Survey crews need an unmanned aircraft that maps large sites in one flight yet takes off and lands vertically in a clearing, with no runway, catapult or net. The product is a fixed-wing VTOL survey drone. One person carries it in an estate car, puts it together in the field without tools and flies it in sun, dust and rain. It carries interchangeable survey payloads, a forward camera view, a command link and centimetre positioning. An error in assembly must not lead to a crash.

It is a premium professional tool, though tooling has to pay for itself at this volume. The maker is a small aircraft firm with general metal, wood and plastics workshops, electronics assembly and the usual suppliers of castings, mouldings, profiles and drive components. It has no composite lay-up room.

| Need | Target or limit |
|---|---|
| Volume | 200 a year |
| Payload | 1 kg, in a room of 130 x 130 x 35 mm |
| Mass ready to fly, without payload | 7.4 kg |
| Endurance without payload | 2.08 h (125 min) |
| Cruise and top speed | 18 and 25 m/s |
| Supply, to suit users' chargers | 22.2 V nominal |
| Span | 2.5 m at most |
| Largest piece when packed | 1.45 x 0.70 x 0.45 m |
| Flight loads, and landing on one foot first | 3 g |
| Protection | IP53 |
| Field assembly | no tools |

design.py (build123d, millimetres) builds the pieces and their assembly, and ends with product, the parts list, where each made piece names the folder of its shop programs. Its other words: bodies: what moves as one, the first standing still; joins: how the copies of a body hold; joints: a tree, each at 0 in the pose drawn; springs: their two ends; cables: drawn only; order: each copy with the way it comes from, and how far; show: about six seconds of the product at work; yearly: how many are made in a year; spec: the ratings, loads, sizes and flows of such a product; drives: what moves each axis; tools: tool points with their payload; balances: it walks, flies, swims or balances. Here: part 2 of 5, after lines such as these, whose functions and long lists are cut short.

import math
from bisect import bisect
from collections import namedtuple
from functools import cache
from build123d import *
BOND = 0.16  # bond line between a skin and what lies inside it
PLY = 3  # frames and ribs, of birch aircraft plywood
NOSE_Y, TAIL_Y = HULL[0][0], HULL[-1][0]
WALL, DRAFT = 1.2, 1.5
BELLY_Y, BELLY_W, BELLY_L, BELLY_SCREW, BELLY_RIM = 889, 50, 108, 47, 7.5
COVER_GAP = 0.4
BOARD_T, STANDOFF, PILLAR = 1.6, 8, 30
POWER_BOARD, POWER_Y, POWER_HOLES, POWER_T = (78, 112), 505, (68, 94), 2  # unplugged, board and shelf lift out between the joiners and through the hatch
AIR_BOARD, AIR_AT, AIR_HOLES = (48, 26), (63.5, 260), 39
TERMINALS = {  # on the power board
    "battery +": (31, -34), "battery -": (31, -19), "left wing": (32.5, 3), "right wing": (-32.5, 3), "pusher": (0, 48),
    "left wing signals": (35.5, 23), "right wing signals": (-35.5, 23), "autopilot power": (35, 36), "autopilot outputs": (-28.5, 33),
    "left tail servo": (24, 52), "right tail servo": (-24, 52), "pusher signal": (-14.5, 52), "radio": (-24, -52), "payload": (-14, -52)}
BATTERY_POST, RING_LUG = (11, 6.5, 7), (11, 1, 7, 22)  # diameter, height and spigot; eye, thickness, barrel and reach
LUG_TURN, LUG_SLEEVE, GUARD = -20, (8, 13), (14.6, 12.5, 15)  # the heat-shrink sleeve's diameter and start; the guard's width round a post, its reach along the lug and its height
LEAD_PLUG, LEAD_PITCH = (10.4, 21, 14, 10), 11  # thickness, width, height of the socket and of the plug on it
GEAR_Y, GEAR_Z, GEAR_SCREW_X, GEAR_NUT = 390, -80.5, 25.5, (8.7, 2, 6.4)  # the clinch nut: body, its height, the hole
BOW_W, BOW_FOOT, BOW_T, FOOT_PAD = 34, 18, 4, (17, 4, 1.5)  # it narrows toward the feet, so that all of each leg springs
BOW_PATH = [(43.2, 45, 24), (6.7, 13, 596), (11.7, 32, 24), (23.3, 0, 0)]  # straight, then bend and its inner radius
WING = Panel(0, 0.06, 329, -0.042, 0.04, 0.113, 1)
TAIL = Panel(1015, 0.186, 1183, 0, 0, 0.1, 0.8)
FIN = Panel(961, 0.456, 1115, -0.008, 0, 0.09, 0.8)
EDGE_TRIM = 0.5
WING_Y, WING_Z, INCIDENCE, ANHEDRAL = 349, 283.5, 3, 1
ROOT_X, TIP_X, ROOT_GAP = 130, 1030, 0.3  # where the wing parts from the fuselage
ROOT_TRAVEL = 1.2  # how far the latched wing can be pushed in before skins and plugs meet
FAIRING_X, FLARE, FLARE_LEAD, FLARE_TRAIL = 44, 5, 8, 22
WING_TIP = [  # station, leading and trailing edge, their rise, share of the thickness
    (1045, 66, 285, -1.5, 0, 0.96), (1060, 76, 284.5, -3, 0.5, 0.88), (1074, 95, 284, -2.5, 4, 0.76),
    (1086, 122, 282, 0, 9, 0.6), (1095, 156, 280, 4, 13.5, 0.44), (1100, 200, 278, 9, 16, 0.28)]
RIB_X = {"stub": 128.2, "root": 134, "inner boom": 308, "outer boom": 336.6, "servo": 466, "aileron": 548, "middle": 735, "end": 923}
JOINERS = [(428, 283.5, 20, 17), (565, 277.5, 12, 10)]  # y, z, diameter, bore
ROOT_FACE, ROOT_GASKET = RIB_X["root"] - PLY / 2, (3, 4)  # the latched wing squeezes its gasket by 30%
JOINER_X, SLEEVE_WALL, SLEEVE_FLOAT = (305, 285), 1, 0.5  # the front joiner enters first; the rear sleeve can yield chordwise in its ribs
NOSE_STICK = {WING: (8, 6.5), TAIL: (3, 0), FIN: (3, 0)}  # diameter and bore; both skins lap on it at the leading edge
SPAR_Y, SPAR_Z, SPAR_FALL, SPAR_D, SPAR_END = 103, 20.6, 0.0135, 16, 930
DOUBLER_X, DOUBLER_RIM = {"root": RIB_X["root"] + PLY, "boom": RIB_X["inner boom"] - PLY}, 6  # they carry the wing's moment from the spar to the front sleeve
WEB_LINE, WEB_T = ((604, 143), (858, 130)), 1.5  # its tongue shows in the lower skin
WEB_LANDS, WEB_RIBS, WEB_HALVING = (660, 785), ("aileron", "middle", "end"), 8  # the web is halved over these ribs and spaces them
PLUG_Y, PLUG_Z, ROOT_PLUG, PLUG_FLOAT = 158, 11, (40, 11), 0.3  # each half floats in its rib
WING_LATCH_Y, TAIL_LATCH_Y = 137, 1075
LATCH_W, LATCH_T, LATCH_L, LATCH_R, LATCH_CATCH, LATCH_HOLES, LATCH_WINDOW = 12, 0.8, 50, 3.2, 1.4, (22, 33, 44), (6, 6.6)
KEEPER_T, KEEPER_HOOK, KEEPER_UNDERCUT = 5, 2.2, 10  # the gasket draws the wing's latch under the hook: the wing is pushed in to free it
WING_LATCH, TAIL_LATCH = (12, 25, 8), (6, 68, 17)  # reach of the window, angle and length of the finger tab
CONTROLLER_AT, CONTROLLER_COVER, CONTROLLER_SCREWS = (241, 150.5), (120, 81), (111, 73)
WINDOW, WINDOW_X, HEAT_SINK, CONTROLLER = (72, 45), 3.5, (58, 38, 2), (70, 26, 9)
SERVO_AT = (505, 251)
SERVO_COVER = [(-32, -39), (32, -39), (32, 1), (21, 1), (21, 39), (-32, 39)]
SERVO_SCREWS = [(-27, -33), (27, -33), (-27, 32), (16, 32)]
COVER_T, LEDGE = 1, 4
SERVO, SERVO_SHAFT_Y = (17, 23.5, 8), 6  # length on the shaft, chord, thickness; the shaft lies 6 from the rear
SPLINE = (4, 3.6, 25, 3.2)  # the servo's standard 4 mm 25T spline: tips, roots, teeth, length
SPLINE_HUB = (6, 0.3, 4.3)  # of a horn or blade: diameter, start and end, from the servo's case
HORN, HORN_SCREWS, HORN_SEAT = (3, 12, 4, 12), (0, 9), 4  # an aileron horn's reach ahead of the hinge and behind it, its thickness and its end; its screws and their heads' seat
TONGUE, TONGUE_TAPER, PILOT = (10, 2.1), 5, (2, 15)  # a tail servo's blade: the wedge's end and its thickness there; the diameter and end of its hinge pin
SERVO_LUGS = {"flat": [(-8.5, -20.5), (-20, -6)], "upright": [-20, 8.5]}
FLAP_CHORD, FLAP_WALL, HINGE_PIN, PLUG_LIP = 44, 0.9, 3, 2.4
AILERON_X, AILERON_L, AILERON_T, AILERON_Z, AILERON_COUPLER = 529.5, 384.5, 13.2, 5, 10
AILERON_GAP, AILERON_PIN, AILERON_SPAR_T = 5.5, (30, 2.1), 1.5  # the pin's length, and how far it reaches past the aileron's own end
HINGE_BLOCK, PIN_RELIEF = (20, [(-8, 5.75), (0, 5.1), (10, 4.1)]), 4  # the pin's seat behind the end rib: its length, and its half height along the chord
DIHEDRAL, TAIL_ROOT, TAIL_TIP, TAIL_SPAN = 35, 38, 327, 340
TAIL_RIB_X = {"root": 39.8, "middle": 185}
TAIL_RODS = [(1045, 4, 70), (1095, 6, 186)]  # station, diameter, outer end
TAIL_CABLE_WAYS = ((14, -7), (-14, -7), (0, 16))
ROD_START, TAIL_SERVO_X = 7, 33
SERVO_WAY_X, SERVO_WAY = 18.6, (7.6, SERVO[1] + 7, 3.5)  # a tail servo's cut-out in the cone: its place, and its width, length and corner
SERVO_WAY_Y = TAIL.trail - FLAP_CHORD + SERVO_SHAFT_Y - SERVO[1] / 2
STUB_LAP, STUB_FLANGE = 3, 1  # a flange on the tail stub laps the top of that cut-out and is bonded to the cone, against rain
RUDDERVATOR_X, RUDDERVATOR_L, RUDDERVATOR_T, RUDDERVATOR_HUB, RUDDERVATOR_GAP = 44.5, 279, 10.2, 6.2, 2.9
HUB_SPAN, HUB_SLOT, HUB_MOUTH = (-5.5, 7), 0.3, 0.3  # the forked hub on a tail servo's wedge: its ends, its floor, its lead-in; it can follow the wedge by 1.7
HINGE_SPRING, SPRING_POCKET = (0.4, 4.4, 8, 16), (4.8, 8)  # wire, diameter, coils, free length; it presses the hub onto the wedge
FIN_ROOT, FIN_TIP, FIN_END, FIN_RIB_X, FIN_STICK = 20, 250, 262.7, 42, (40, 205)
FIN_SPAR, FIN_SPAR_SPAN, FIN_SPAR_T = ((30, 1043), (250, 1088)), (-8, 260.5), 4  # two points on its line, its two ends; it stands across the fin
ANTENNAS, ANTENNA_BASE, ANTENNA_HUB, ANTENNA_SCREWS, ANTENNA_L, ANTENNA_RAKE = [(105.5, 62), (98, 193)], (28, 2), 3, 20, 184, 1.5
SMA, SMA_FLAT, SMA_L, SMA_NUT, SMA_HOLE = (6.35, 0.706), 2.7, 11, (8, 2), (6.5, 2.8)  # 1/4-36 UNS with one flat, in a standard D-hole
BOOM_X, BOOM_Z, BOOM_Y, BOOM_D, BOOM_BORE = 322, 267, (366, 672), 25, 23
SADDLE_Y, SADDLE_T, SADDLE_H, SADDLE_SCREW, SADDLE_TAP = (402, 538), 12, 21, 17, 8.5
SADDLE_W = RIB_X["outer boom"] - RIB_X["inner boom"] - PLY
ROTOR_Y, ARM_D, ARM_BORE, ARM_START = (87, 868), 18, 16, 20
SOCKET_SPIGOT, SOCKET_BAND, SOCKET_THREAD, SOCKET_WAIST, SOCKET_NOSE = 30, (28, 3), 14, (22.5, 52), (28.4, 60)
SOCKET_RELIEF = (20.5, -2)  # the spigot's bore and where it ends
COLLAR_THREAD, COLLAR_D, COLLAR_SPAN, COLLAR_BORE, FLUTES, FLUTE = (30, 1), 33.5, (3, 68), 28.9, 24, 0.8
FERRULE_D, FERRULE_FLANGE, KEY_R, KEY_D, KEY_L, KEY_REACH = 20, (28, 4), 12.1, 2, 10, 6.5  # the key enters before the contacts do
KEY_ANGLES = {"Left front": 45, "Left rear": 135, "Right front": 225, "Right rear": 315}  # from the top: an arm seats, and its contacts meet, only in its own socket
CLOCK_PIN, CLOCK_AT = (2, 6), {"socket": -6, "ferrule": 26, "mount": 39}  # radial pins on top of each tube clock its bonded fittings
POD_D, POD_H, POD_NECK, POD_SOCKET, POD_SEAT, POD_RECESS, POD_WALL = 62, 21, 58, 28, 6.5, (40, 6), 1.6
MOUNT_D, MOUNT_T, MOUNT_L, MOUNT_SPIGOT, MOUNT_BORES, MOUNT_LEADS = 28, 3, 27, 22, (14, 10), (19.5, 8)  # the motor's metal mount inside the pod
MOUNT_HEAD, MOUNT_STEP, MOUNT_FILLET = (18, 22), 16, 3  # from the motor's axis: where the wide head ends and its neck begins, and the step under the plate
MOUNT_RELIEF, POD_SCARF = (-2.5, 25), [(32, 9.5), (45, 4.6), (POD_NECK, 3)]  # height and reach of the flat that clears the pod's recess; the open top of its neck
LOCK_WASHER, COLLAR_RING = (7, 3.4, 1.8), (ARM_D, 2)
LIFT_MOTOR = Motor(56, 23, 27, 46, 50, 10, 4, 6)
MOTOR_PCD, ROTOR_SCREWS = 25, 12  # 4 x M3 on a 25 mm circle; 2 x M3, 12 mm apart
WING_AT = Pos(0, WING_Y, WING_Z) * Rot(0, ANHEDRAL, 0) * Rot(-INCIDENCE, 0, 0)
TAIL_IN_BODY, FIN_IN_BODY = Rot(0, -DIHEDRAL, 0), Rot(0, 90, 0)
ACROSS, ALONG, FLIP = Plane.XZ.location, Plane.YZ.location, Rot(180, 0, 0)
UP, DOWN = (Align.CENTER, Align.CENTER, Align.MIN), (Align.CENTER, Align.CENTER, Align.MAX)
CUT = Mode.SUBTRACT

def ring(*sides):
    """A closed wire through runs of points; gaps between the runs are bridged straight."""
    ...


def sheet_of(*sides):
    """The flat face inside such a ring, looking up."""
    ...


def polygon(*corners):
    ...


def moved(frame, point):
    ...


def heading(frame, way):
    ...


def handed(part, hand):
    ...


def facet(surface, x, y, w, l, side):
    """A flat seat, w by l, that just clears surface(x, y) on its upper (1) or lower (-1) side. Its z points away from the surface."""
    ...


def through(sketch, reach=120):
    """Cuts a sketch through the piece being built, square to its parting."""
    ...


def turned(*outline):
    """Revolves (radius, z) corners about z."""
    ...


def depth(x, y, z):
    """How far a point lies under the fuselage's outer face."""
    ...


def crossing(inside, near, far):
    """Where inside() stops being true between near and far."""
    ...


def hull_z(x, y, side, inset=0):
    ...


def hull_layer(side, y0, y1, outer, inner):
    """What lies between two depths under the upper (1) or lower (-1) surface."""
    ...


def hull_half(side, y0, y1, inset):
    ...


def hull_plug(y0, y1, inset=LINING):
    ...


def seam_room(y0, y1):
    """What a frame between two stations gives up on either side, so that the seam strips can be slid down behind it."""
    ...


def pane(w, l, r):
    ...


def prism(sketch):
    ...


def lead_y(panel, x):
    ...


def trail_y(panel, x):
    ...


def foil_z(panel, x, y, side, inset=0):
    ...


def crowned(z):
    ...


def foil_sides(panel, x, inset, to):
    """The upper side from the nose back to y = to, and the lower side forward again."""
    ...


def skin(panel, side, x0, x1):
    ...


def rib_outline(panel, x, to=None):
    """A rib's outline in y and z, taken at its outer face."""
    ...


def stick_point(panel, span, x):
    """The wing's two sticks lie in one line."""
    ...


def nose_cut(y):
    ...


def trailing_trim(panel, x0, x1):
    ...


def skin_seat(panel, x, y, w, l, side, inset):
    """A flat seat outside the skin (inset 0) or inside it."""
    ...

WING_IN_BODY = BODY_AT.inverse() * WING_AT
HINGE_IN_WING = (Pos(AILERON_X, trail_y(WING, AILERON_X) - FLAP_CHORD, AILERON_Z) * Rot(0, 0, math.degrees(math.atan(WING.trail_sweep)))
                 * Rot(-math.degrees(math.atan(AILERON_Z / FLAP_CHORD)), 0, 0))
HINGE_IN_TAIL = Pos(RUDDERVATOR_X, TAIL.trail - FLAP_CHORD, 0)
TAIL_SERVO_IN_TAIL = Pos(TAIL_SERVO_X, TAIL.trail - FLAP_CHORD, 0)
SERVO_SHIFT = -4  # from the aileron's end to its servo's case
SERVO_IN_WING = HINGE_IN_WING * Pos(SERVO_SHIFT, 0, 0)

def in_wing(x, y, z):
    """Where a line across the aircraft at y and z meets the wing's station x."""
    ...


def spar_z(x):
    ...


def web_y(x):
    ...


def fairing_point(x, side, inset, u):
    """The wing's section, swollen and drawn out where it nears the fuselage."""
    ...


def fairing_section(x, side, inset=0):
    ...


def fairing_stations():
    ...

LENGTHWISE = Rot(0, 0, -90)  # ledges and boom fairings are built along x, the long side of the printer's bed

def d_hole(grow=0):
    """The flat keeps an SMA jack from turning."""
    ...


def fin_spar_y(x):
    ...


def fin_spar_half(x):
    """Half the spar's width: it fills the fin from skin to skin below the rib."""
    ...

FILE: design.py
def make_tail_frame(k):
    """A bulkhead in the tail cone with the sockets for one pair of tail rods; the front one also has a boss for the fin's spar."""
    y, d, _ = TAIL_RODS[k]
    top, y0 = FIN_SPAR_SPAN[0], fin_spar_y(FIN_SPAR_SPAN[0]) - FIN_SPAR_T / 2 - 4
    with BuildPart() as frame:
        add(hull_plug(y - 5, y + 5) if k else hull_plug(y0, y + 5))
        if k == 0:
            with BuildSketch(Plane.XZ.offset(5 - y)):
                Rectangle(100, 100)
                with Locations((0, 2 - top)):
                    Rectangle(2 * fin_spar_half(0) + 10, 60, align=(Align.CENTER, Align.MAX), mode=CUT)
            extrude(amount=30, mode=CUT)
            with Locations(FIN_IN_BODY * fin_spar_frame() * Pos(-0.1, 0, 0)):
                Box(60, 2 * fin_spar_half(0) + 0.25, FIN_SPAR_T + 0.25, align=(Align.MIN, Align.CENTER, Align.CENTER), mode=CUT)
        for room in seam_room(y - 5, y + 5):
            extrude(Plane.XZ.offset(-y) * room, amount=30, both=True, mode=CUT)
        for turn in (DIHEDRAL, 180 - DIHEDRAL):
            with Locations(Rot(0, -turn, 0) * Pos(ROD_START - 0.5, y, 0) * ALONG):
                Cylinder(d / 2 + 0.1, 40, align=UP, mode=CUT)
        with Locations(*(Pos(x, y, z) * ACROSS for x, z in TAIL_CABLE_WAYS)):
            Cylinder(5, 50, mode=CUT)
    return frame.part


def fin_spar_frame():
    """In the fin: x runs down the spar from its top, y across the aircraft."""
    return strip_frame(*((x, fin_spar_y(x)) for x in FIN_SPAR_SPAN))


def bow_side(face):
    """The corners and the arcs' middles along one leg of the bow, on its outer (0) or inner (BOW_T) face."""
    x, z, turn, points = 0, 0, 0, []
    for straight, angle, inner in BOW_PATH:
        x, z = x + straight * math.cos(turn), z + straight * math.sin(turn)
        r = inner + BOW_T
        cx, cz = x - r * math.sin(turn), z + r * math.cos(turn)
        turns = [turn + math.radians(angle) * k / 2 for k in range(3 if angle else 1)]
        points += [(cx + (r - face) * math.sin(t), cz - (r - face) * math.cos(t)) for t in turns]
        turn = turns[-1]
        x, z = cx + r * math.sin(turn), cz - r * math.cos(turn)
    return points


def bow_width(z):
    return BOW_W + (BOW_FOOT - BOW_W) * max(z - BOW_T, 0) / (bow_side(0)[-1][1] - BOW_T)


def make_landing_bow():
    foot = bow_side(0)[-1][1] + 1
    with BuildPart() as bow:
        with BuildSketch(Plane.XZ):
            with BuildLine():
                for face in (0, BOW_T):
                    points = [(0, face), *bow_side(face)]
                    for k in range(0, len(points) - 1, 3):
                        Line(*points[k:k + 2])
                        if k + 3 < len(points):
                            ThreePointArc(*points[k + 1:k + 4])
                Line(bow_side(0)[-1], bow_side(BOW_T)[-1])
                mirror(about=Plane.YZ)
            make_face()
        extrude(amount=BOW_W / 2, both=True)
        for s in (1, -1):
            extrude(Plane.YZ * polygon((s * BOW_W / 2, BOW_T), (s * BOW_W, BOW_T), (s * BOW_W, foot), (s * bow_width(foot) / 2, foot)), amount=200, both=True, mode=CUT)
        with GridLocations(2 * GEAR_SCREW_X, 0, 2, 1):
            Cylinder(2.75, 3 * BOW_T, mode=CUT)
    return bow.part


@cache
def make_foot_pad():
    with BuildPart() as pad:
        with BuildSketch():
            RectangleRounded(FOOT_PAD[1], FOOT_PAD[0], 1)
        extrude(amount=FOOT_PAD[2])
    return pad.part


def make_power_board():
    with BuildPart() as board:
        with BuildSketch():
            RectangleRounded(*POWER_BOARD, 3)
            with GridLocations(*POWER_HOLES, 2, 2):
                Circle(1.6, mode=CUT)
            with Locations(TERMINALS["battery +"], TERMINALS["battery -"]):
                Circle(BATTERY_POST[2] / 2 + 0.1, mode=CUT)
            with Locations(TERMINALS["left wing"], TERMINALS["right wing"]):
                with GridLocations(0, LEAD_PITCH, 1, 2):
                    Circle(2.6, mode=CUT)
        extrude(amount=POWER_T)
    return board.part


LUG_PLACES = [Pos(*TERMINALS[f"battery {pole}"]) * Rot(0, 0, LUG_TURN) for pole in "+-"]


def make_terminal_guard():
    """Walls in both battery posts to well above their screws; each lug lies in a channel that keeps it from turning."""
    (wide, reach, high), (eye, _, barrel, _) = GUARD, RING_LUG
    with BuildPart() as guard:
        with BuildSketch():
            with Locations(*LUG_PLACES):
                Circle(wide / 2)
                with Locations(((reach - 2) / 2, 0)):
                    RectangleRounded(reach + 2, wide - 1, 2)
        extrude(amount=high)
        with Locations(*LUG_PLACES):
            Hole(eye / 2 + 0.25)
            with Locations((0, 0, BATTERY_POST[1] - 0.3)):
                Box(reach + 0.5, barrel + 0.4, high, align=(Align.MIN, Align.CENTER, Align.MIN), mode=CUT)
    return guard.part


def make_airspeed_board():
    with BuildPart() as board:
        with BuildSketch():
            RectangleRounded(*AIR_BOARD, 3)
            with GridLocations(AIR_HOLES, 0, 2, 1):
                Circle(1.6, mode=CUT)
        extrude(amount=BOARD_T)
    return board.part


# ---- Wing root fairings

@cache
def antenna_seats():
    """The flat seats outside and inside the fairing's lower skin for each rod antenna."""
    def surface(inset):
        return lambda x, y: fairing_point(x, -1, inset, crossing(lambda u: fairing_point(x, -1, inset, u)[1] < y, 0, 1))[2]

    seats = []
    for x, y in ANTENNAS:
        outside = facet(surface(0), x, y, ANTENNA_BASE[0] - 2, 20, -1)
        inside = facet(surface(WING.skin + BOND), x, y, ANTENNA_SCREWS + 8, 12, 1)
        seats.append((outside, outside * Pos(0, 0, moved(outside.inverse(), inside.position)[2])))
    return seats


def latch_seat(panel, root, y, side):
    """Where a latch lies on its panel: at the parting, x outboard, z out of the skin."""
    return skin_seat(panel, root + LATCH_L / 2, y, LATCH_L, LATCH_W, side, 0) * Pos(-LATCH_L / 2, 0, 0.02)


WING_LATCH_SEAT, TAIL_LATCH_SEAT = latch_seat(WING, ROOT_X, WING_LATCH_Y, 1), latch_seat(TAIL, TAIL_ROOT, TAIL_LATCH_Y, -1)


def latch_holes(seat):
    return [moved(seat, (x, 0, -0.5))[:2] for x in LATCH_HOLES]


@cache
def fairing_cuts(side):
    def meets(u):
        gap = 0.15 + (1 - u) ** 4  # the bond line widens where the skin stands upright
        x = crossing(lambda x: max(depth(*moved(WING_IN_BODY, fairing_point(x, side, inset, u))) for inset in (0, WING.skin)) > -gap, FAIRING_X, ROOT_X)
        return x, sum(fairing_point(x, side, inset, u)[1] for inset in (0, WING.skin)) / 2

    flank = [meets(math.sin(math.pi * k / 64)) for k in range(1 if side > 0 else 3, 33)]
    ahead = tuple(Vector(flank[0]) + Vector(40 if side > 0 else 0, -48))[:2]
    trail = [(x, fairing_point(x, side, WING.skin, 1)[1] - EDGE_TRIM) for x in fairing_stations()]
    with BuildSketch() as cuts:
        add(sheet_of(flank, [(flank[-1][0], WING.trail + 70)], [(20, WING.trail + 70)], [(20, ahead[1])], [ahead]))
        add(sheet_of(trail, [(ROOT_X + 20, trail[-1][1] + 20 * WING.trail_sweep)], [(ROOT_X + 20, WING.trail + 70)], [(FAIRING_X, WING.trail + 70)]))
        if side > 0:
            with Locations(moved(WING_LATCH_SEAT, (2.1 - WING_LATCH[0], 0, -0.5))[:2]):
                RectangleRounded(6, 7.4, 1.6)
        else:
            for seat, _ in antenna_seats():
                for x, r in ((0, 4.5), (ANTENNA_SCREWS / 2, 1.6), (-ANTENNA_SCREWS / 2, 1.6)):
                    with Locations(moved(seat, (x, 0, -0.5))[:2]):
                        Circle(r)
    return cuts.sketch


@cache
def fairing_blank(side):
    return Solid.make_loft([ring(fairing_section(x, side), fairing_section(x, side, WING.skin)[::-1]) for x in fairing_stations()])


def make_root_fairing(side, hand):
    cuts = fairing_cuts(side)
    with BuildPart() as fairing:
        add(fairing_blank(side))
        through(cuts)
    return handed(fairing.part, hand)


def antenna_base_outline():
    (d, t), pilot = ANTENNA_BASE, SMA_HOLE[1]
    return [(pilot, 0), (d / 2, 0), (d / 2, t - 0.5), (d / 2 - 0.5, t), (6, t), (6, ANTENNA_HUB - 0.3), (5.7, ANTENNA_HUB), (pilot, ANTENNA_HUB)]


@cache
def make_antenna_base():
    with BuildPart() as base:
        turned(*antenna_base_outline())
        through(d_hole())
        with GridLocations(ANTENNA_SCREWS, 0, 2, 1):
            Hole(1.45)
    return base.part


@cache
def make_antenna_doubler():
    with BuildPart() as doubler:
        with BuildSketch():
            SlotOverall(ANTENNA_SCREWS + 8, 12)
            Circle(4.5, mode=CUT)
            with GridLocations(ANTENNA_SCREWS, 0, 2, 1):
                Circle(1.75, mode=CUT)
        extrude(amount=-4.5)
    return doubler.part


def latch_tooth(reach, root):
    """The ramp that a latch rides up and drops behind, in the latch's frame."""
    return extrude(Plane.XZ * polygon((0.1 - reach, -root), (4.1 - reach, -root), (4.1 - reach, 0), (1.1 - reach, LATCH_CATCH), (0.1 - reach, LATCH_CATCH)),
                   amount=2.7, both=True, mode=Mode.PRIVATE)


@cache
def make_latch_keeper():
    """A hook that stands up through the fairing; its foot bears on the stub rib. It is drawn lying, x outboard and y out of the skin."""
    under, rib, edge, lean = WING.skin + BOND + 0.05, -PLY - ROOT_GAP - 0.08, 0.05 - WING_LATCH[0], math.tan(math.radians(KEEPER_UNDERCUT))
    with BuildPart() as keeper:
        extrude(polygon((edge - 8, -under), (edge - 8, -under - 2.5), (rib - 3, -under - 4), (rib - 2.5, -under - 9), (rib, -under - 9), (rib, -under),
                        (edge + 4.1, -under), (edge + 4.1, 0), (edge + 1, KEEPER_HOOK), (edge - (KEEPER_HOOK - LATCH_T) * lean, KEEPER_HOOK),
                        (edge + (LATCH_T + under) * lean, -under)), amount=KEEPER_T / 2, both=True)
    return keeper.part


def latch_root(reach):
    return -reach - 2.2


def latch_outline(reach, tab=0):
    start = latch_root(reach) - tab
    with BuildSketch() as outline:
        with Locations(((LATCH_L + start) / 2, 0)):
            Rectangle(LATCH_L - start, LATCH_W)
        fillet(outline.vertices() if tab else outline.vertices().group_by(Axis.X)[-1], 2)
        with Locations((LATCH_WINDOW[0] / 2 - reach, 0)):
            Rectangle(*LATCH_WINDOW, mode=CUT)
        with Locations(*((x, 0) for x in LATCH_HOLES)):
            Circle(1.2, mode=CUT)
    return outline.sketch


@cache
def make_latch(reach, angle, tab):
    root, a, outline = latch_root(reach), math.radians(angle), latch_outline(reach)
    with BuildPart() as latch:
        extrude(outline, amount=LATCH_T)
        bend = Axis((root, 0, LATCH_T + LATCH_R), (0, 1, 0))
        end = latch.faces().sort_by(Axis.X)[0]
        revolve(end, bend, angle)
        way = (-math.cos(a), 0, math.sin(a))
        extrude(end.rotate(bend, angle), amount=tab, dir=way)
        fillet(latch.edges().group_by(Axis((0, 0, 0), way))[-1].sort_by(SortBy.LENGTH)[:2], 2)
    return latch.part


@cache
def make_latch_block():
    start = ROOT_FACE + PLY + 0.3 - ROOT_X
    with BuildPart() as block:
        with Locations(((start + LATCH_L) / 2, 0, 0)):
            Box(LATCH_L - start, 8, 5.5, align=DOWN)
        with Locations(*((x, 0, 0) for x in LATCH_HOLES)):
            Hole(0.85)
    return block.part


# ---- Wings

CONTROLLER_SEAT = skin_seat(WING, *CONTROLLER_AT, *(v + 2 * LEDGE for v in CONTROLLER_COVER), -1, WING.skin + BOND)
SERVO_SEAT = skin_seat(WING, *SERVO_AT, 72, 86, -1, WING.skin + BOND)
CONTROLLER_HOLES = [(i * CONTROLLER_SCREWS[0] / 2, j * CONTROLLER_SCREWS[1] / 2) for i in (-1, 0, 1) for j in (-1, 1)]
SKIN_ROOT = ROOT_X - ROOT_GAP + ROOT_TRAVEL
WING_SKINS = {"upper": (1, SKIN_ROOT, TIP_X), "inner lower": (-1, SKIN_ROOT, RIB_X["inner boom"] + PLY / 2 - 0.1),
              "outer lower": (-1, RIB_X["outer boom"] - PLY / 2 + 0.1, TIP_X)}
HINGE_SPAR_Y = -10  # ahead of a hinge line
STICK_SPANS = [(RIB_X["root"] + PLY / 2 + 0.35, RIB_X["inner boom"] - PLY / 2 - 0.35), (RIB_X["outer boom"] - PLY / 2 + 0.3, TIP_X - 9)]  # inboard and outboard of the boom


def flap_cut(hinge, start, end, ahead=4.5):
    """The opening in a skin for a control surface."""
    flat = Pos(hinge.position.X, hinge.position.Y) * Rot(0, 0, math.degrees(math.atan2(*heading(hinge, (1, 0, 0))[1::-1])))
    return flat * Pos((start + end) / 2, 50 - ahead) * pane(end - start, 100, 1.6)


def in_plan(seat, sketch):
    return Pos(*moved(seat, (0, 0, -COVER_T / 2))[:2]) * sketch


def servo_cover_outline(grow):
    with BuildSketch() as outline:
        add(polygon(*SERVO_COVER))
        fillet(outline.vertices(), 2.5)
        if grow:
            offset(amount=grow)
    return outline.sketch


def wing_skin_cuts(name):
    side, x0, x1 = WING_SKINS[name]
    opening = servo_cover_outline(COVER_GAP + 0.1)
    boom_x = moved(WING_AT.inverse(), (BOOM_X, BOOM_Y[1], BOOM_Z))[0]
    with BuildSketch() as cuts:
        add(trailing_trim(WING, x0, x1))
        if name != "inner lower":
            add(flap_cut(HINGE_IN_WING, -2, AILERON_L + AILERON_GAP, 6 if side > 0 else 4.5))
        if name == "upper":
            with Locations(*latch_holes(WING_LATCH_SEAT)):
                Circle(1.25)
            with Locations((boom_x + 0.2, lead_y(WING, boom_x) - 8)):
                RectangleRounded(20, 22.5, 3.5)  # the boom leaves the leading edge
            with BuildLine(Pos(boom_x, 0)):  # and rises through the skin ahead of the trailing edge
                ThreePointArc((-7, 250), (0, 245), (7, 250))
                Polyline((7, 250), (13.2, 268), (13.2, WING.trail + 10), (-13.2, WING.trail + 10), (-13.2, 268), (-7, 250))
            make_face()
        elif name == "inner lower":
            add(in_plan(CONTROLLER_SEAT, pane(*(v + 2 * COVER_GAP for v in CONTROLLER_COVER), 3)))
        else:
            add(in_plan(SERVO_SEAT, opening))
            with Locations((AILERON_X, SERVO_AT[1] + 24)):
                RectangleRounded(9, 48, 1.6)  # joins the servo's opening to the aileron's
            a, b = (Vector(*p) for p in WEB_LINE)
            SlotCenterPoint((a + b) / 2, b, WEB_T + 0.3)
    return cuts.sketch


def make_wing_skin(name, hand):
    cuts = wing_skin_cuts(name)
    with BuildPart() as part:
        add(skin(WING, *WING_SKINS[name]))
        through(cuts)
    return handed(part.part, hand)


def saddle_screw(y):
    return moved(WING_AT.inverse(), (BOOM_X, y, BOOM_Z + SADDLE_SCREW))[1:]


@cache
def make_wing_rib(name):
    x = RIB_X[name]
    hinge_y = trail_y(WING, x) - FLAP_CHORD
    end = hinge_y + HINGE_SPAR_Y + {"aileron": PLY / 2, "middle": -AILERON_SPAR_T / 2 - 0.2}[name] if name in ("aileron", "middle") else None
    windows = {"stub": [(44, 34, 18), (262, 36, 7)], "root": [(44, 34, 18), (262, 36, 7)], "inner boom": [], "outer boom": [],
               "servo": [(68, 36, 17), (145, 48, 17), (205, 44, 12)], "aileron": [(70, 32, 16), (127, 20, 17), (194, 68, 11)],
               "middle": [(75, 26, 13), (195, 60, 10)], "end": [(180, 64, 10)]}[name]  # middle, length, height
    with BuildPart() as rib:
        with BuildSketch():
            add(rib_outline(WING, x, end))
            for y, length, high in windows:
                upper, lower = ([foil_z(WING, x, y + s * length / 2, side) for s in (-1, 1)] for side in (1, -1))
                with Locations(Location((y, (foil_z(WING, x, y, 1) + foil_z(WING, x, y, -1) + sum(upper + lower)) / 6),
                                        math.degrees((upper[1] + lower[1] - upper[0] - lower[0]) / 2 / length))):
                    SlotOverall(length, high, mode=CUT)
            if name != "stub":
                with Locations((SPAR_Y, spar_z(x))):
                    Circle(SPAR_D / 2 + 0.1, mode=CUT)
            if x < JOINER_X[0] + PLY + 1:
                for rear, (y, z, d, _) in enumerate(JOINERS):
                    with Locations(in_wing(x, y, z)):
                        if rear and name != "stub":
                            SlotCenterToCenter(2 * SLEEVE_FLOAT, d + 2 * SLEEVE_WALL + 0.2, mode=CUT)
                        else:
                            Circle(d / 2 + 0.1 + SLEEVE_WALL * (name != "stub"), mode=CUT)
            if x > STICK_SPANS[1][0]:
                _, y, z = stick_point(WING, STICK_SPANS[1], x)
                add(nose_cut(y + 1), mode=CUT)
                with Locations((y, z)):
                    Circle(NOSE_STICK[WING][0] / 2 + 0.2, mode=CUT)  # with the spar, the stick sets the rib's incidence
            if name in ("stub", "root"):
                with Locations((PLUG_Y, PLUG_Z)):
                    Rectangle(*(v + 2 * PLUG_FLOAT for v in ROOT_PLUG), mode=CUT)
            if "boom" in name:
                with Locations(*map(saddle_screw, SADDLE_Y)):
                    Circle(1.7, mode=CUT)
                with Locations((PLUG_Y, 16.5)):
                    SlotOverall(40, 12, mode=CUT)  # motor and servo leads
            if name in WEB_RIBS:
                with Locations((web_y(x), WEB_HALVING)):
                    Rectangle(WEB_T + 0.5, 30, align=(Align.CENTER, Align.MAX), mode=CUT)
            if name == "end":
                with Locations((hinge_y, AILERON_Z)):
                    Circle(HINGE_PIN / 2 + 0.1, mode=CUT)
        extrude(amount=PLY / 2, both=True)
    return rib.part


@cache
def make_spar_doubler(name):
    """An aluminium link round spar and front sleeve, bonded on the rib's face."""
    x, (y, z, d, _) = DOUBLER_X[name], JOINERS[0]
    tubes = [(Vector(in_wing(x, y, z)), d / 2 + SLEEVE_WALL + 0.1), (Vector(SPAR_Y, spar_z(x)), SPAR_D / 2 + 0.1)]
    (a, ra), (b, rb) = tubes
    way, lean = (b - a).normalized(), math.degrees(math.acos((ra - rb) / (b - a).length))
    flanks = [tuple(at + way.rotate(Axis.Z, side * lean) * (r + DOUBLER_RIM))[:2] for side in (1, -1) for at, r in tubes[::side]]
    with BuildPart() as doubler:
        with BuildSketch():
            add(polygon(*flanks))
            for at, r in tubes:
                with Locations(at):
                    Circle(r + DOUBLER_RIM)
            add(rib_outline(WING, x), mode=Mode.INTERSECT)
            for at, r in tubes:
                with Locations(at):
                    Circle(r, mode=CUT)
        extrude(amount=PLY / 2, both=True)
    return doubler.part


@cache
def make_root_gasket():
    """Keeps rain out of the wing's parting and its plug, and holds the latch against its tooth."""
    x, (wide, thick) = RIB_X["root"], ROOT_GASKET
    inside = foil_sides(WING, x + PLY / 2, WING.skin + BOND + wide, trail_y(WING, x) - 50)
    with BuildPart() as gasket:
        with BuildSketch():
            add(rib_outline(WING, x))
            add(sheet_of(*([p[1:] for p in run] for run in inside)), mode=CUT)
        extrude(amount=thick / 2, both=True)
    return gasket.part


def strip_frame(a, b):
    """For a strip that stands on the line a to b of a panel's plan: x along it, y up."""
    way = Vector(b[0] - a[0], b[1] - a[1]).normalized()
    return Plane((*a, 0), way, (way.Y, -way.X, 0)).location

def strip_outline(panel, a, b, thick, below=BOND):
    """Such a strip's outline between the two skins."""
    spots = [(math.dist(a, b) * k / 6, a[0] + (b[0] - a[0]) * k / 6, a[1] + (b[1] - a[1]) * k / 6) for k in range(7)]
    upper, lower = ([(s, side * min(side * foil_z(panel, x, y + e * thick / 2, side, panel.skin + bond) for e in (1, -1))) for s, x, y in spots]
                    for side, bond in ((1, BOND), (-1, below)))
    if panel == WING:
        upper[:-1] = [(s, crowned(crowned(z))) for s, z in upper[:-1]]
    return sheet_of(lower, upper[::-1])


SPAR_SPAN = (RIB_X["aileron"] + PLY / 2 + 0.15, RIB_X["end"] - PLY / 2 - 0.15)
WEB_ENDS = tuple((x, web_y(x)) for x in (SPAR_SPAN[0] - 7, SPAR_SPAN[1] + 7))
AILERON_SPAR_ENDS = tuple((x, trail_y(WING, x) - FLAP_CHORD + HINGE_SPAR_Y) for x in SPAR_SPAN)
TAIL_SPAR_ENDS = tuple((x, TAIL.trail - FLAP_CHORD + HINGE_SPAR_Y) for x in (TAIL_RIB_X["root"] + PLY / 2 + 0.1, TAIL_TIP - 6.1))


@cache
def make_shear_web():
    def along(x):
        return math.dist(WEB_ENDS[0], (x, web_y(x)))

    tongue = [(along(x), foil_z(WING, x, y, -1)) for x, y in WEB_LINE]
    with BuildPart() as web:
        with BuildSketch():
            add(strip_outline(WING, *WEB_ENDS, WEB_T))
            add(polygon(*tongue, *((s, 2) for s, _ in tongue[::-1])))
            for x in WEB_LANDS:  # they set the bond line under the upper skin
                top = [(along(end), foil_z(WING, end, web_y(end), 1, WING.skin + 0.1)) for end in (x - 10, x + 10)]
                add(polygon(*top, *((s, 8) for s, _ in top[::-1])))
            with Locations(*((along(RIB_X[rib]), WEB_HALVING) for rib in WEB_RIBS)):
                Rectangle(PLY + 0.3, 30, align=(Align.CENTER, Align.MIN), mode=CUT)
        extrude(amount=WEB_T / 2, both=True)
    return web.part


@cache
def make_hinge_spar(panel, ends, thick):
    with BuildPart() as spar:
        extrude(strip_outline(panel, *ends, thick, 0.02 if panel == WING else BOND), amount=thick / 2, both=True)
    return spar.part


def tip_section(x, lead, trail, rise, trail_rise, share, inset=0):
    """The wing's last section drawn in between two edges, thinned and lifted."""
    y0, y1 = lead_y(WING, TIP_X), trail_y(WING, TIP_X)
    runs = foil_sides(WING, TIP_X, inset / share, y1 - (EDGE_TRIM if not inset else 16 / share))
    return ring(*([(x, lead + (trail - lead) * (s := (y - y0) / (y1 - y0)), z * share + rise + (trail_rise - rise) * s) for _, y, z in run] for run in runs))


def lip(panel, tip, inboard, outboard, inset, to):
    """The spigot by which a tip is bonded between two skins."""
    return Pos(-inboard, 0, 0) * Solid.extrude(Face(ring(*foil_sides(panel, tip, inset, to))), (inboard + outboard, 0, 0))


def make_wing_tip(hand):
    root, seat = (TIP_X + 0.15, lead_y(WING, TIP_X), trail_y(WING, TIP_X), 0, 0, 1), WING.skin + BOND
    with BuildPart() as tip:
        add(Solid.make_loft([tip_section(*row) for row in (root, *WING_TIP)]))
        add(Solid.make_loft([tip_section(*row, inset=1.3) for row in ((TIP_X + 2, root[1] + 0.4, *root[2:]), *WING_TIP[:4])]), mode=CUT)
        add(lip(WING, TIP_X, 8, 1, seat, root[2] - 18))
        add(lip(WING, TIP_X, 9, 3, seat + 1.3, root[2] - 30), mode=CUT)
    return handed(tip.part, hand)


@cache
def make_controller_frame():
    with BuildPart() as frame:
        with BuildSketch():
            RectangleRounded(*(v + 2 * LEDGE for v in CONTROLLER_COVER), 5)
            RectangleRounded(*(v - 7 for v in CONTROLLER_SCREWS), 4, mode=CUT)
        extrude(amount=3)
        with Locations(*CONTROLLER_HOLES):
            Cylinder(3.4, 4.5, align=UP)
            Hole(1.75)
    return frame.part


@cache
def make_controller_cover():
    with BuildPart() as cover:
        with BuildSketch():
            RectangleRounded(*CONTROLLER_COVER, 3 - COVER_GAP)
            with Locations((WINDOW_X, 0)):
                RectangleRounded(*WINDOW, 1, mode=CUT)
            with Locations(*CONTROLLER_HOLES):
                Circle(1.4, mode=CUT)
        extrude(amount=COVER_T / 2, both=True)
    return cover.part


@cache
def make_controller_tray():
    with BuildPart() as tray:
        with BuildSketch():
            RectangleRounded(WINDOW[0] + 12, WINDOW[1] + 12, 3)
            RectangleRounded(HEAT_SINK[0] + 6, HEAT_SINK[1] + 2, 1, mode=CUT)
        extrude(amount=PLY)
    return tray.part


@cache
def make_heat_sink():
    with BuildPart() as sink:
        with BuildSketch():
            RectangleRounded(*HEAT_SINK[:2], 1.5)
            with GridLocations(10, HEAT_SINK[1], 3, 2):
                RectangleRounded(6.5, 26, 1, mode=CUT)
        extrude(amount=HEAT_SINK[2])
    return sink.part


def finned_section():
    w, high, fins = CONTROLLER[1] - 4, BELLY_RIM - 0.5, 4
    step = (w - 1.6) / (fins - 1)
    teeth = [p for k in range(fins) for x in [k * step - w / 2] for p in ((x, -2), (x, -high), (x + 1.6, -high), (x + 1.6, -2))]
    return [(-w / 2, 0), *teeth[1:-1], (w / 2, 0)]


def make_finned_sink():
    with BuildPart() as sink:
        extrude(polygon(*finned_section()), amount=HEAT_SINK[0] / 2 - 1, both=True)
    return sink.part


@cache
def make_servo_cover():
    outline = servo_cover_outline(0)
    with BuildPart() as cover:
        with BuildSketch():
            add(outline)
            with Locations(*SERVO_SCREWS):
                Circle(1.4, mode=CUT)
        extrude(amount=COVER_T / 2, both=True)
    return cover.part


def make_servo_frame(hand):
    servo = SERVO_SEAT.inverse() * SERVO_IN_WING
    outline = servo_cover_outline(LEDGE)
    (x1, y1), (x2, y2) = SERVO_LUGS["flat"]
    with BuildPart() as frame:
        with BuildSketch():
            add(outline)
            with Locations((SERVO_COVER[3][0] + 20, 42)):
                Rectangle(40, 80, mode=CUT)  # clear of the aileron
            with Locations((-16, 0)):
                RectangleRounded(14, 48, 5, mode=CUT)  # reaches the servo's plug
        extrude(amount=1.5)
        with Locations(*SERVO_SCREWS):
            Cylinder(3.4, 4.5, align=UP)
            Hole(1.75)
        with Locations(servo):
            with Locations((x1, y1 - 1.6, -2), (x2 - 1.6, y2, -2)):
                Box(9.5, 9.5, 13.4)  # posts for the two lugs
            with Locations((2 - SERVO[0] / 2, SERVO_SHAFT_Y - SERVO[1] / 2, 0)):
                Box(SERVO[0] + 4.4, SERVO[1] + 0.4, 30, mode=CUT)
            with Locations((x1, y1 + 0.5, -0.6), (x2 + 0.5, y2, -0.6)):
                Box(7.6, 7.6, 20, align=DOWN, mode=CUT)
            with Locations((x1, y1), (x2, y2)):
                Hole(0.85)
        split(bisect_by=Plane.XY)
    return handed(frame.part, hand)


# ---- Control surfaces

def flap_section(thick, inset=0):
    """A round nose about the hinge line and two straight flanks."""
    r, edge = thick / 2 - inset, 1 - inset
    slope = (thick / 2 - 1) / FLAP_CHORD
    start = math.pi / 2 - math.atan(slope)
    nose = [(r * math.cos(a), r * math.sin(a)) for a in (start + (2 * math.pi - 2 * start) * k / 16 for k in range(17))]
    shorter = 7 * bool(inset)
    return [*nose, *((FLAP_CHORD - EDGE_TRIM - shorter, side * (edge + slope * shorter)) for side in (-1, 1))]


def flap_face(thick, inset=0):
    p = flap_section(thick, inset)
    return Plane.YZ * Face(Wire([Edge.make_three_point_arc(p[0], p[8], p[16]), *(Edge.make_line(a, b) for a, b in zip(p[16:], [*p[17:], p[0]]))]))


def flap_stock(thick, x0, x1, inset=0, mode=Mode.ADD):
    extrude(Pos(x0, 0, 0) * flap_face(thick, inset), amount=x1 - x0, dir=(1, 0, 0), mode=mode)


@cache
def make_aileron():
    with BuildPart() as aileron:
        flap_stock(AILERON_T, AILERON_COUPLER, AILERON_L)
        flap_stock(AILERON_T, AILERON_COUPLER, AILERON_L, FLAP_WALL, CUT)
    return aileron.part


@cache
def make_ruddervator():
    with BuildPart() as ruddervator:
        flap_stock(RUDDERVATOR_T, 0, RUDDERVATOR_L)
        flap_stock(RUDDERVATOR_T, 0, RUDDERVATOR_L, FLAP_WALL, CUT)
    return ruddervator.part


HORN_SCREW_Z = (SPLINE_HUB[2] + HORN[3]) / 2
COUPLER_SCREWS = [(HORN_SCREW_Z + SERVO_SHIFT, y, HORN_SEAT) for y in HORN_SCREWS]
HUB_SHIFT = RUDDERVATOR_X - TAIL_SERVO_X


def tongue_half(z):
    """Half the wedge's thickness at z from the servo's case; the hub's fork has the same taper."""
    return TONGUE[1] / 2 + (TONGUE[0] - z) * math.tan(math.radians(TONGUE_TAPER))


def make_aileron_coupler(hand):
    """Bonded into the aileron's inner end. The servo's horn fills its pocket, and two screws draw it up against the roof."""
    (ahead, behind, thick, end), start = HORN, SPLINE_HUB[2] + SERVO_SHIFT + 0.3
    with BuildPart() as coupler:
        flap_stock(AILERON_T, start, AILERON_COUPLER - 0.1)
        flap_stock(AILERON_T, start, AILERON_COUPLER + 8, FLAP_WALL + 0.1)
        with Locations((end + SERVO_SHIFT + 0.3, (behind - ahead) / 2, thick / 2)):
            Box(end, ahead + behind + 0.3, AILERON_T, align=(Align.MAX, Align.CENTER, Align.MAX), mode=CUT)
        with Locations(*COUPLER_SCREWS):
            Cylinder(2.55, 6, align=UP, mode=CUT)
            Cylinder(1.4, HORN_SEAT, align=DOWN, mode=CUT)
    return handed(coupler.part, hand)


def spline_outline(grow=0):
    tips, roots, teeth, _ = SPLINE
    return [(r * math.cos(a), r * math.sin(a)) for k in range(2 * teeth) for r, a in [((roots if k % 2 else tips) / 2 + grow, math.pi * k / teeth)]]


@cache
def make_aileron_horn():
    """Bonded on a wing servo's spline, along z; its arm runs aft along x. The aileron's outer pin keeps it from sliding off."""
    (d, start, hub_end), (ahead, behind, thick, end) = SPLINE_HUB, HORN
    with BuildPart() as horn:
        with Locations((0, 0, start)):
            Cylinder(d / 2, hub_end - start, align=UP)
        with Locations((-ahead, 0, hub_end)):
            Box(ahead + behind, thick, end - hub_end, align=(Align.MIN, Align.CENTER, Align.MIN))
        extrude(polygon(*spline_outline(0.03)), amount=SPLINE[3] + 0.1, mode=CUT)
        with Locations(*(Pos(x, 0, HORN_SCREW_Z) * ACROSS for x in HORN_SCREWS)):
            Cylinder(1.25, 2 * thick, mode=CUT)
    return horn.part


def blade_outline():
    (d, _, hub_end), (pin, tip), end = SPLINE_HUB, PILOT, TONGUE[0]
    return [(pin / 2 - 0.5, tip), (pin / 2, tip - 0.9), (pin / 2, end), (d / 2 - 0.4, end), (d / 2, end - 0.4), (d / 2, hub_end)]


@cache
def make_drive_blade():
    """Bonded on a tail servo's spline, along z. Its wedge drives without play, and the pin at its tip is the ruddervator's inner hinge."""
    d, start, hub_end = SPLINE_HUB
    with BuildPart() as blade:
        turned((0, PILOT[1]), *blade_outline()[:-1], (d / 2, start), (0, start))
        for s in (1, -1):
            extrude(Plane.YZ * polygon(*((s * tongue_half(z), z) for z in (hub_end, TONGUE[0])), (s * d, TONGUE[0]), (s * d, hub_end)), amount=d, both=True, mode=CUT)
        extrude(polygon(*spline_outline(0.03)), amount=SPLINE[3] + 0.1, mode=CUT)
    return blade.part


@cache
def make_ruddervator_coupler():
    with BuildPart() as coupler:
        flap_stock(RUDDERVATOR_T, -1.2, -0.1)
        flap_stock(RUDDERVATOR_T, -0.5, 10, FLAP_WALL + 0.1)
        with Locations(Pos(HUB_SPAN[1] + 0.1, 0, 0) * ALONG):
            Cylinder(RUDDERVATOR_HUB / 2 + 0.05, 10, align=DOWN, mode=CUT)
    return coupler.part


def fork_flank():
    """Half the fork's width and z, from its mouth to its floor."""
    mouth = HUB_SPAN[0] + HUB_MOUTH
    return [(tongue_half(mouth + HUB_SHIFT) + HUB_MOUTH, HUB_SPAN[0]), *((tongue_half(z + HUB_SHIFT), z) for z in (mouth, HUB_SLOT))]


@cache
def make_ruddervator_hub():
    """Knurled and bonded into the coupler. As the panel is pushed home, its bore finds the blade's pin and its fork seats on the wedge."""
    flank = fork_flank()
    with BuildPart() as hub:
        with Locations((0, 0, HUB_SPAN[0])):
            Cylinder(RUDDERVATOR_HUB / 2, HUB_SPAN[1] - HUB_SPAN[0], align=UP)
        Hole(PILOT[0] / 2 + 0.05)
        extrude(Plane.YZ * polygon(*flank, *((-y, z) for y, z in flank[::-1])), amount=RUDDERVATOR_HUB, both=True, mode=CUT)
    return hub.part


@cache
def make_hinge_plug(thick):
    with BuildPart() as plug:
        flap_stock(thick, 0.1, PLUG_LIP)
        flap_stock(thick, -10, 0.5, FLAP_WALL + 0.1)
        with Locations(ALONG * Pos(0, 0, PLUG_LIP)):
            if thick == RUDDERVATOR_T:
                Hole(HINGE_PIN / 2 + 0.05)
                Cylinder(SPRING_POCKET[0] / 2, SPRING_POCKET[1], align=DOWN, mode=CUT)
            else:  # a short bearing; the floor of the room behind it stops the pin and the aileron lengthwise
                Cylinder(HINGE_PIN / 2 + 0.05, PLUG_LIP + 1, align=DOWN, mode=CUT)
                with Locations((0, 0, -PLUG_LIP)):
                    Cylinder(PIN_RELIEF / 2, AILERON_PIN[1] + 0.3, align=DOWN, mode=CUT)
    return plug.part


HINGE_BLOCK_X = (RIB_X["end"] + PLY / 2 + 0.1 - AILERON_X) * math.hypot(1, WING.trail_sweep)
PIN_SEAT = AILERON_L - AILERON_PIN[1] + AILERON_PIN[0] - HINGE_BLOCK_X


@cache
def make_hinge_block():
    """Bonded to the end rib and both skins; the aileron's pin bottoms in its blind hole."""
    length, flank = HINGE_BLOCK
    with BuildPart() as block:
        extrude(Plane.YZ.offset(-1) * polygon(*flank, *((y, -z) for y, z in flank[::-1])), amount=length + 1, dir=(1, 0, 0))
        split(bisect_by=Plane((0, 0, 0), z_dir=(1, -WING.trail_sweep, 0)))
        with Locations(ALONG * Pos(0, 0, PIN_SEAT)):
            Cylinder(HINGE_PIN / 2 + 0.05, length, align=DOWN, mode=CUT)
    return block.part


@cache
def make_hinge_spring():
    wire, d, *_ = HINGE_SPRING
    return make_tube(d, d - 2 * wire, SPRING_SPAN[1] - SPRING_SPAN[0])


# ---- Tail and fin

TAIL_STICK = (TAIL_RIB_X["root"] + PLY / 2 + 0.5, TAIL_TIP - 7)
TAIL_SLEEVE = (TAIL_RIB_X["root"] - PLY / 2 + 0.1, TAIL_RIB_X["middle"] + PLY / 2)  # it guides the spar all the way in


def tail_skin_cuts(side):
    with BuildSketch() as cuts:
        add(trailing_trim(TAIL, TAIL_ROOT, TAIL_TIP))
        add(flap_cut(HINGE_IN_TAIL, -RUDDERVATOR_GAP, RUDDERVATOR_L + 30))
        if side < 0:
            with Locations(*latch_holes(TAIL_LATCH_SEAT)):
                Circle(1.6)
    return cuts.sketch


def make_tail_skin(side, hand):
    cuts = tail_skin_cuts(side)
    with BuildPart() as part:
        add(skin(TAIL, side, TAIL_ROOT + ROOT_GAP, TAIL_TIP))
        through(cuts)
    return handed(part.part, hand)


@cache
def make_tail_rib(name):
    x, hinge_y = TAIL_RIB_X[name], TAIL.trail - FLAP_CHORD
    with BuildPart() as rib:
        with BuildSketch():
            add(rib_outline(TAIL, x, None if name == "root" else hinge_y + HINGE_SPAR_Y - PLY / 2 - 0.1))
            with Locations((TAIL_RODS[1][0], 0)):
                Circle(TAIL_RODS[1][1] / 2 + SLEEVE_WALL + 0.1, mode=CUT)
            if name == "middle":
                add(nose_cut(stick_point(TAIL, TAIL_STICK, x + PLY / 2).Y + NOSE_STICK[TAIL][0] / 2 + 0.15), mode=CUT)
            else:
                with Locations((TAIL_RODS[0][0], 0)):
                    SlotCenterToCenter(2 * SLEEVE_FLOAT, TAIL_RODS[0][1] + 0.2, mode=CUT)  # the peg only sets the incidence
                with Locations((hinge_y, 0)):
                    Circle(RUDDERVATOR_HUB / 2 + 0.2, mode=CUT)
        extrude(amount=PLY / 2, both=True)
    return rib.part


def thinned(panel, x, share, to):
    return ring(*([(x, y + (1 - share) * 6 * (to - y) / (to - lead_y(panel, x)), z * share) for _, y, z in run] for run in foil_sides(panel, x, 0, to)))


@cache
def make_tail_tip():
    end, span = TAIL.trail - EDGE_TRIM, TAIL_SPAN - TAIL_TIP
    with BuildPart() as tip:
        add(Solid.make_loft([thinned(TAIL, TAIL_TIP + 0.15 + (span - 0.15) * t, share, end) for t, share in ((0, 1), (0.4, 0.97), (0.75, 0.8), (1, 0.45))]))
        add(lip(TAIL, TAIL_TIP, 6, 1, TAIL.skin + BOND, TAIL.trail - FLAP_CHORD + HINGE_SPAR_Y + PLY / 2))
        with Locations(Pos(TAIL_TIP + 8, TAIL.trail - FLAP_CHORD, 0) * ALONG):
            Cylinder(HINGE_PIN / 2 + 0.05, 20, align=DOWN, mode=CUT)
    return tip.part


def stub_flange():
    """Lies on the cone, round the inner half of a tail servo's cut-out."""
    w, l, r = SERVO_WAY
    with BuildSketch() as plan:
        with Locations((SERVO_WAY_X, SERVO_WAY_Y)):
            RectangleRounded(w + 2 * STUB_LAP, l + 2 * STUB_LAP, r + STUB_LAP)
        split(bisect_by=Plane.YZ.offset(SERVO_WAY_X), keep=Keep.BOTTOM)
    with BuildPart() as flange:
        add(hull_layer(1, SERVO_WAY_Y - l, SERVO_WAY_Y + l, -0.1 - STUB_FLANGE, WALL))
        add(prism(plan.sketch), mode=Mode.INTERSECT)
    return flange.part


def make_tail_stub(hand):
    """Fairs a tail panel into the cone, and holds its servo and the tooth for its latch."""
    face, end = TAIL_ROOT - ROOT_GAP, TAIL.trail - EDGE_TRIM
    flange = stub_flange()
    with BuildPart() as stub:
        add(Solid.make_loft([ring(*foil_sides(TAIL, x, -swell, end)) for x, swell in ((18, 2.6), (24.5, 1), (31, 0), (face, 0))]))
        add(TAIL_IN_BODY.inverse() * flange)
        add(TAIL_IN_BODY.inverse() * hull_half(1, TAIL.lead - 12, TAIL_Y + 6, -0.1), mode=CUT)
        add(TAIL_LATCH_SEAT * Pos(-10, 0, 0) * Box(30, LATCH_W + 1, 6, align=UP, mode=Mode.PRIVATE), mode=CUT)
        add(TAIL_LATCH_SEAT * latch_tooth(TAIL_LATCH[0], 2))
        for y, d, _ in TAIL_RODS:
            with Locations(Pos(0, y, 0) * ALONG):
                Hole(d / 2 + 0.1, 50)
        with Locations(TAIL_SERVO_IN_TAIL):
            with Locations((0, SERVO_SHAFT_Y - SERVO[1] / 2, 0)):
                Box(40, SERVO[1] + 0.4, SERVO[2] + 0.4, mode=CUT)
            with Locations(*(Pos(-1.2, y, 0) * ALONG for y in SERVO_LUGS["upright"])):
                Box(5.6, 5.4, 10, align=UP, mode=CUT)
                Hole(0.85, 8)
    return handed(stub.part, hand)


def fin_cuts():
    y0, y1 = lead_y(FIN, FIN_ROOT) - 16, FIN.trail + 16
    root = [(0.14 - hull_z(max(foil_z(FIN, 30, y, 1, FIN.skin) - 0.6, 0), y, -1), y) for y in (y0 + (y1 - y0) * k / 16 for k in range(17))]
    with BuildSketch() as cuts:
        add(trailing_trim(FIN, FIN_ROOT, FIN_TIP))
        add(sheet_of(root, [(0, y1)], [(0, y0)]))
    return cuts.sketch


def make_fin_skin(side):
    cuts = fin_cuts()
    with BuildPart() as part:
        add(skin(FIN, side, FIN_ROOT, FIN_TIP))
        through(cuts)
    return part.part


def make_fin_spar():
    """The aircraft's third leg: it runs from a socket in the tail frame down into the shoe."""
    top, end = FIN_SPAR_SPAN
    edge = [(math.dist((top, fin_spar_y(top)), (x, fin_spar_y(x))), fin_spar_half(x + 0.5)) for x in (top, FIN_RIB_X - 0.5, 95, 145, 200, FIN_TIP - 0.5, end)]
    with BuildPart() as spar:
        extrude(polygon(*edge, *((s, -half) for s, half in edge[::-1])), amount=FIN_SPAR_T / 2, both=True)
    return spar.part


def make_fin_rib(way):
    """Ahead of the spar (-1) or behind it (1)."""
    x = FIN_RIB_X
    face = fin_spar_y(x + way * PLY / 2) + way * (FIN_SPAR_T / 2 + 0.15)
    with BuildPart() as rib:
        with BuildSketch():
            add(rib_outline(FIN, x))
            with Locations((face - way * 100, 0)):
                Rectangle(200, 40, mode=CUT)
            add(nose_cut(stick_point(FIN, FIN_STICK, x + PLY / 2).Y + NOSE_STICK[FIN][0] / 2 + 0.3), mode=CUT)
        extrude(amount=PLY / 2, both=True)
    return rib.part


def make_fin_shoe():
    end = FIN_SPAR_SPAN[1]
    with BuildPart() as shoe:
        add(Solid.make_loft([ring(*foil_sides(FIN, x, 0, trail_y(FIN, x) - EDGE_TRIM)) for x in (FIN_TIP + 0.15, FIN_END)], True))
        with Locations(fin_spar_frame()):
            Box(math.dist(*((x, fin_spar_y(x)) for x in FIN_SPAR_SPAN)) + 0.1, 2 * fin_spar_half(end) + 0.2, FIN_SPAR_T + 0.2, align=(Align.MIN, Align.CENTER, Align.CENTER), mode=CUT)
    return shoe.part


# ---- Booms and arms

BOOM_IN_WING = WING_AT.inverse() * Pos(BOOM_X, 0, BOOM_Z) * Rot(0, ANHEDRAL, 0)
SADDLE_SHIFT = (RIB_X["inner boom"] + RIB_X["outer boom"]) / 2 - BOOM_IN_WING.position.X
SADDLE_PIN = Pos(-SADDLE_SHIFT, 0, 0) * Rot(0, 0, ANHEDRAL) * Rot(-90, 0, 0)  # plumb, though the saddle leans with the wing


@cache
def make_boom_saddle():
    with BuildPart() as saddle:
        with BuildSketch():
            with Locations((0, (SADDLE_H + 5) / 2)):
                Rectangle(SADDLE_W, SADDLE_H - 5)
            Circle(BOOM_D / 2 + 0.1, mode=CUT)
        extrude(amount=SADDLE_T / 2, both=True)
        with Locations(Pos(0, SADDLE_SCREW, 0) * ALONG):
            Hole(1.25)
            with Locations((0, 0, SADDLE_W / 2), (0, 0, -SADDLE_W / 2)):
                Hole(1.5, SADDLE_TAP)
        with Locations(SADDLE_PIN):
            Cylinder(CLOCK_PIN[0] / 2 + 0.05, SADDLE_H + 1, align=UP, mode=CUT)
    return saddle.part


@cache
def make_boom_fairing():
    """Blends the middle tube into the lower skins."""
    half, r = 20, BOOM_D / 2 + 1

    def section(y):
        def skin_z(x):
            px, py, _ = moved(BOOM_IN_WING, (x, y, 0))
            return moved(BOOM_IN_WING.inverse(), (px, py, foil_z(WING, px, py, -1)))[2]

        top = min(skin_z(half), skin_z(-half)) - 0.1
        a0 = math.asin((5 - top * 0.6) / r)
        arc = [(r * math.cos(a), y, -r * math.sin(a)) for a in (a0 + (math.pi / 2 - a0) * k / 3 for k in range(3))]
        flank = [(half, y, top - 0.9), (half - 4, y, top - 1.3), (r + 0.1 + top * 0.1, y, top * 0.7 - 2.6), *arc]
        return ring([*flank, (0, y, -r), *((-x, y, z) for x, _, z in flank[::-1])], [(-half, y, top)], [(half, y, top)])

    y0, y1 = BOOM_Y[0] + 10, BOOM_Y[1] - 10
    with BuildPart() as fairing:
        add(Solid.make_loft([section(y0 + (y1 - y0) * (k / 10) ** 1.6) for k in range(11)]).moved(LENGTHWISE))
        with BuildSketch(Plane.YZ):
            with Locations((0, 10)):
                SlotCenterToCenter(20, BOOM_D + 0.2, rotation=90)
        extrude(amount=BOOM_Y[1], mode=CUT)
    return fairing.part


def socket_outline():
    (band, band_l), (waist, waist_l), (nose, nose_l), thread, spigot = SOCKET_BAND, SOCKET_WAIST, SOCKET_NOSE, COLLAR_THREAD[0] / 2, BOOM_BORE / 2 - 0.05
    return [(spigot - 0.5, -SOCKET_SPIGOT), (spigot, 0.5 - SOCKET_SPIGOT), (spigot, 0), (band / 2, 0), (band / 2, band_l), (thread, band_l + 1), (thread, SOCKET_THREAD),
            (waist / 2, SOCKET_THREAD), (waist / 2, waist_l), (nose / 2, waist_l), (nose / 2, nose_l - 0.3), (nose / 2 - 0.3, nose_l)]


def socket_bore():
    r, end, (relief, step) = FERRULE_D / 2, SOCKET_NOSE[1], SOCKET_RELIEF
    return [(r + 0.3, end), (r, end - 0.3), (r, ARM_START - 1), (ARM_D / 2, ARM_START - 1), (ARM_D / 2, step), (relief / 2, step), (relief / 2, -SOCKET_SPIGOT)]


def on_top(z, r=0):
    """In a tube's fitting: a place r above the axis, with z pointing up."""
    return Pos(0, r, z) * Rot(-90, 0, 0)


def clock_hole(*stations):
    with Locations(*map(on_top, stations)):
        Cylinder(CLOCK_PIN[0] / 2 + 0.05, BOOM_D, align=UP, mode=CUT)


def key_at(station):
    return Rot(0, 0, KEY_ANGLES[station]) * Pos(0, KEY_R, SOCKET_NOSE[1])


def make_arm_socket(station):
    with BuildPart() as socket:
        turned(*socket_outline(), *socket_bore())
        with Locations(key_at(station)):
            Hole(KEY_D / 2 + 0.05, KEY_REACH + 0.5)
        clock_hole(CLOCK_AT["socket"])
    return socket.part


def ferrule_outline():
    r, seat, (d, t) = FERRULE_D / 2 - 0.03, SOCKET_NOSE[1], FERRULE_FLANGE
    return [(r - 0.4, ARM_START), (r, ARM_START + 0.4), (r, seat), (d / 2, seat), (d / 2, seat + t)]


def make_arm_ferrule(station):
    with BuildPart() as ferrule:
        turned(*ferrule_outline(), (ARM_D / 2 + 0.05, SOCKET_NOSE[1] + FERRULE_FLANGE[1]), (ARM_D / 2 + 0.05, ARM_START))
        with Locations(key_at(station)):
            Cylinder(KEY_D / 2, 2 * FERRULE_FLANGE[1] + 1, align=UP, mode=CUT)
        clock_hole(CLOCK_AT["ferrule"])
    return ferrule.part


def collar_section():
    r = COLLAR_D / 2
    return [((r - sunk * FLUTE) * math.cos(a), (r - sunk * FLUTE) * math.sin(a))
            for k in range(FLUTES) for share, sunk in ((0, 0), (0.4, 0), (0.58, 1), (0.82, 1)) for a in [2 * math.pi * (k + share) / FLUTES]]


COLLAR_LIP = SOCKET_NOSE[1] + FERRULE_FLANGE[1]
COLLAR_MOUTH, COLLAR_NOSE, COLLAR_THREAD_END = ARM_D + 1, (26, 4), SOCKET_THREAD + 2
RING_SEAT = (ARM_D + 2.5 * COLLAR_RING[1], COLLAR_LIP + 0.8 * COLLAR_RING[1])  # squeezed by 20%, the O-ring seals the arm and keeps the collar from shaking loose


@cache
def make_arm_collar():
    (z0, z1), (nose, nose_l) = COLLAR_SPAN, COLLAR_NOSE
    with BuildPart() as collar:
        extrude(Pos(0, 0, z0) * polygon(*collar_section()), amount=z1 - z0)
        revolve(Plane.XZ * polygon((0, z0), (COLLAR_THREAD[0] / 2, z0), (COLLAR_THREAD[0] / 2, COLLAR_THREAD_END), (COLLAR_BORE / 2, COLLAR_THREAD_END), (COLLAR_BORE / 2, COLLAR_LIP),
                                   (RING_SEAT[0] / 2, COLLAR_LIP), (RING_SEAT[0] / 2, RING_SEAT[1]), (COLLAR_MOUTH / 2, RING_SEAT[1]), (COLLAR_MOUTH / 2, z1), (0, z1)), Axis.Z, mode=CUT)
        revolve(Plane.XZ * polygon((nose / 2, z1), (nose / 2 + nose_l, z1), (nose / 2 + nose_l, z1 - nose_l)), Axis.Z, mode=CUT)
    return collar.part


def mount_outline():
    """The motor's axis crosses at z = 0, and the spigot points to -z."""
    spigot, neck, end, half = ARM_BORE / 2 - 0.08, ARM_D / 2 - 0.5, -POD_SOCKET - MOUNT_SPIGOT, MOUNT_L / 2
    return [(spigot - 0.4, end), (spigot, end + 0.4), (spigot, -POD_SOCKET), (neck, -POD_SOCKET), (neck, -MOUNT_HEAD[1]), (MOUNT_D / 2, -MOUNT_HEAD[0]), (MOUNT_D / 2, half)]


def mount_bores():
    """Diameter of each drilled step and where its shoulder lies."""
    return list(zip(MOUNT_BORES, (-POD_SOCKET - 3, 0.5 - MOUNT_LEADS[0])))


@cache
def make_motor_mount():
    """Takes the motor's thrust and heat into the arm. y is up."""
    outline, half = mount_outline(), MOUNT_L / 2
    with BuildPart() as mount:
        turned((0, outline[0][1]), *outline, (0, half))
        for d, z in mount_bores():
            revolve(Plane.XZ * polygon((0, outline[0][1]), (d / 2, outline[0][1]), (d / 2, z), (0, z + 0.3 * d)), Axis.Z, mode=CUT)
        with Locations((0, POD_SEAT, -LIFT_MOTOR.base / 2 - 1)):
            Box(MOUNT_D, MOUNT_D, 2 * MOUNT_L, align=(Align.CENTER, Align.MIN, Align.MIN), mode=CUT)
        with BuildSketch(Plane.YZ):
            with Locations((POD_SEAT - MOUNT_T, -MOUNT_STEP), (MOUNT_RELIEF[0], -MOUNT_RELIEF[1])):
                RectangleRounded(MOUNT_D, 2 * MOUNT_L, MOUNT_FILLET, align=(Align.MAX, Align.MIN))
        extrude(amount=MOUNT_D, both=True, mode=CUT)
        with Locations(on_top(0, POD_SEAT)):
            Cylinder(5.5, 2 * MOUNT_T + 1, mode=CUT)
            with PolarLocations(MOTOR_PCD / 2, 4, 45):
                Cylinder(1.7, 2 * MOUNT_T + 1, mode=CUT)
        with Locations(on_top(-MOUNT_LEADS[0])):  # the motor's leads drop into the arm
            Cylinder(MOUNT_LEADS[1] / 2, MOUNT_D, align=UP, mode=CUT)
            Cone(0, MOUNT_LEADS[1] / 2, 0.3 * MOUNT_LEADS[1], align=DOWN, mode=CUT)
        clock_hole(-CLOCK_AT["mount"])
    return mount.part
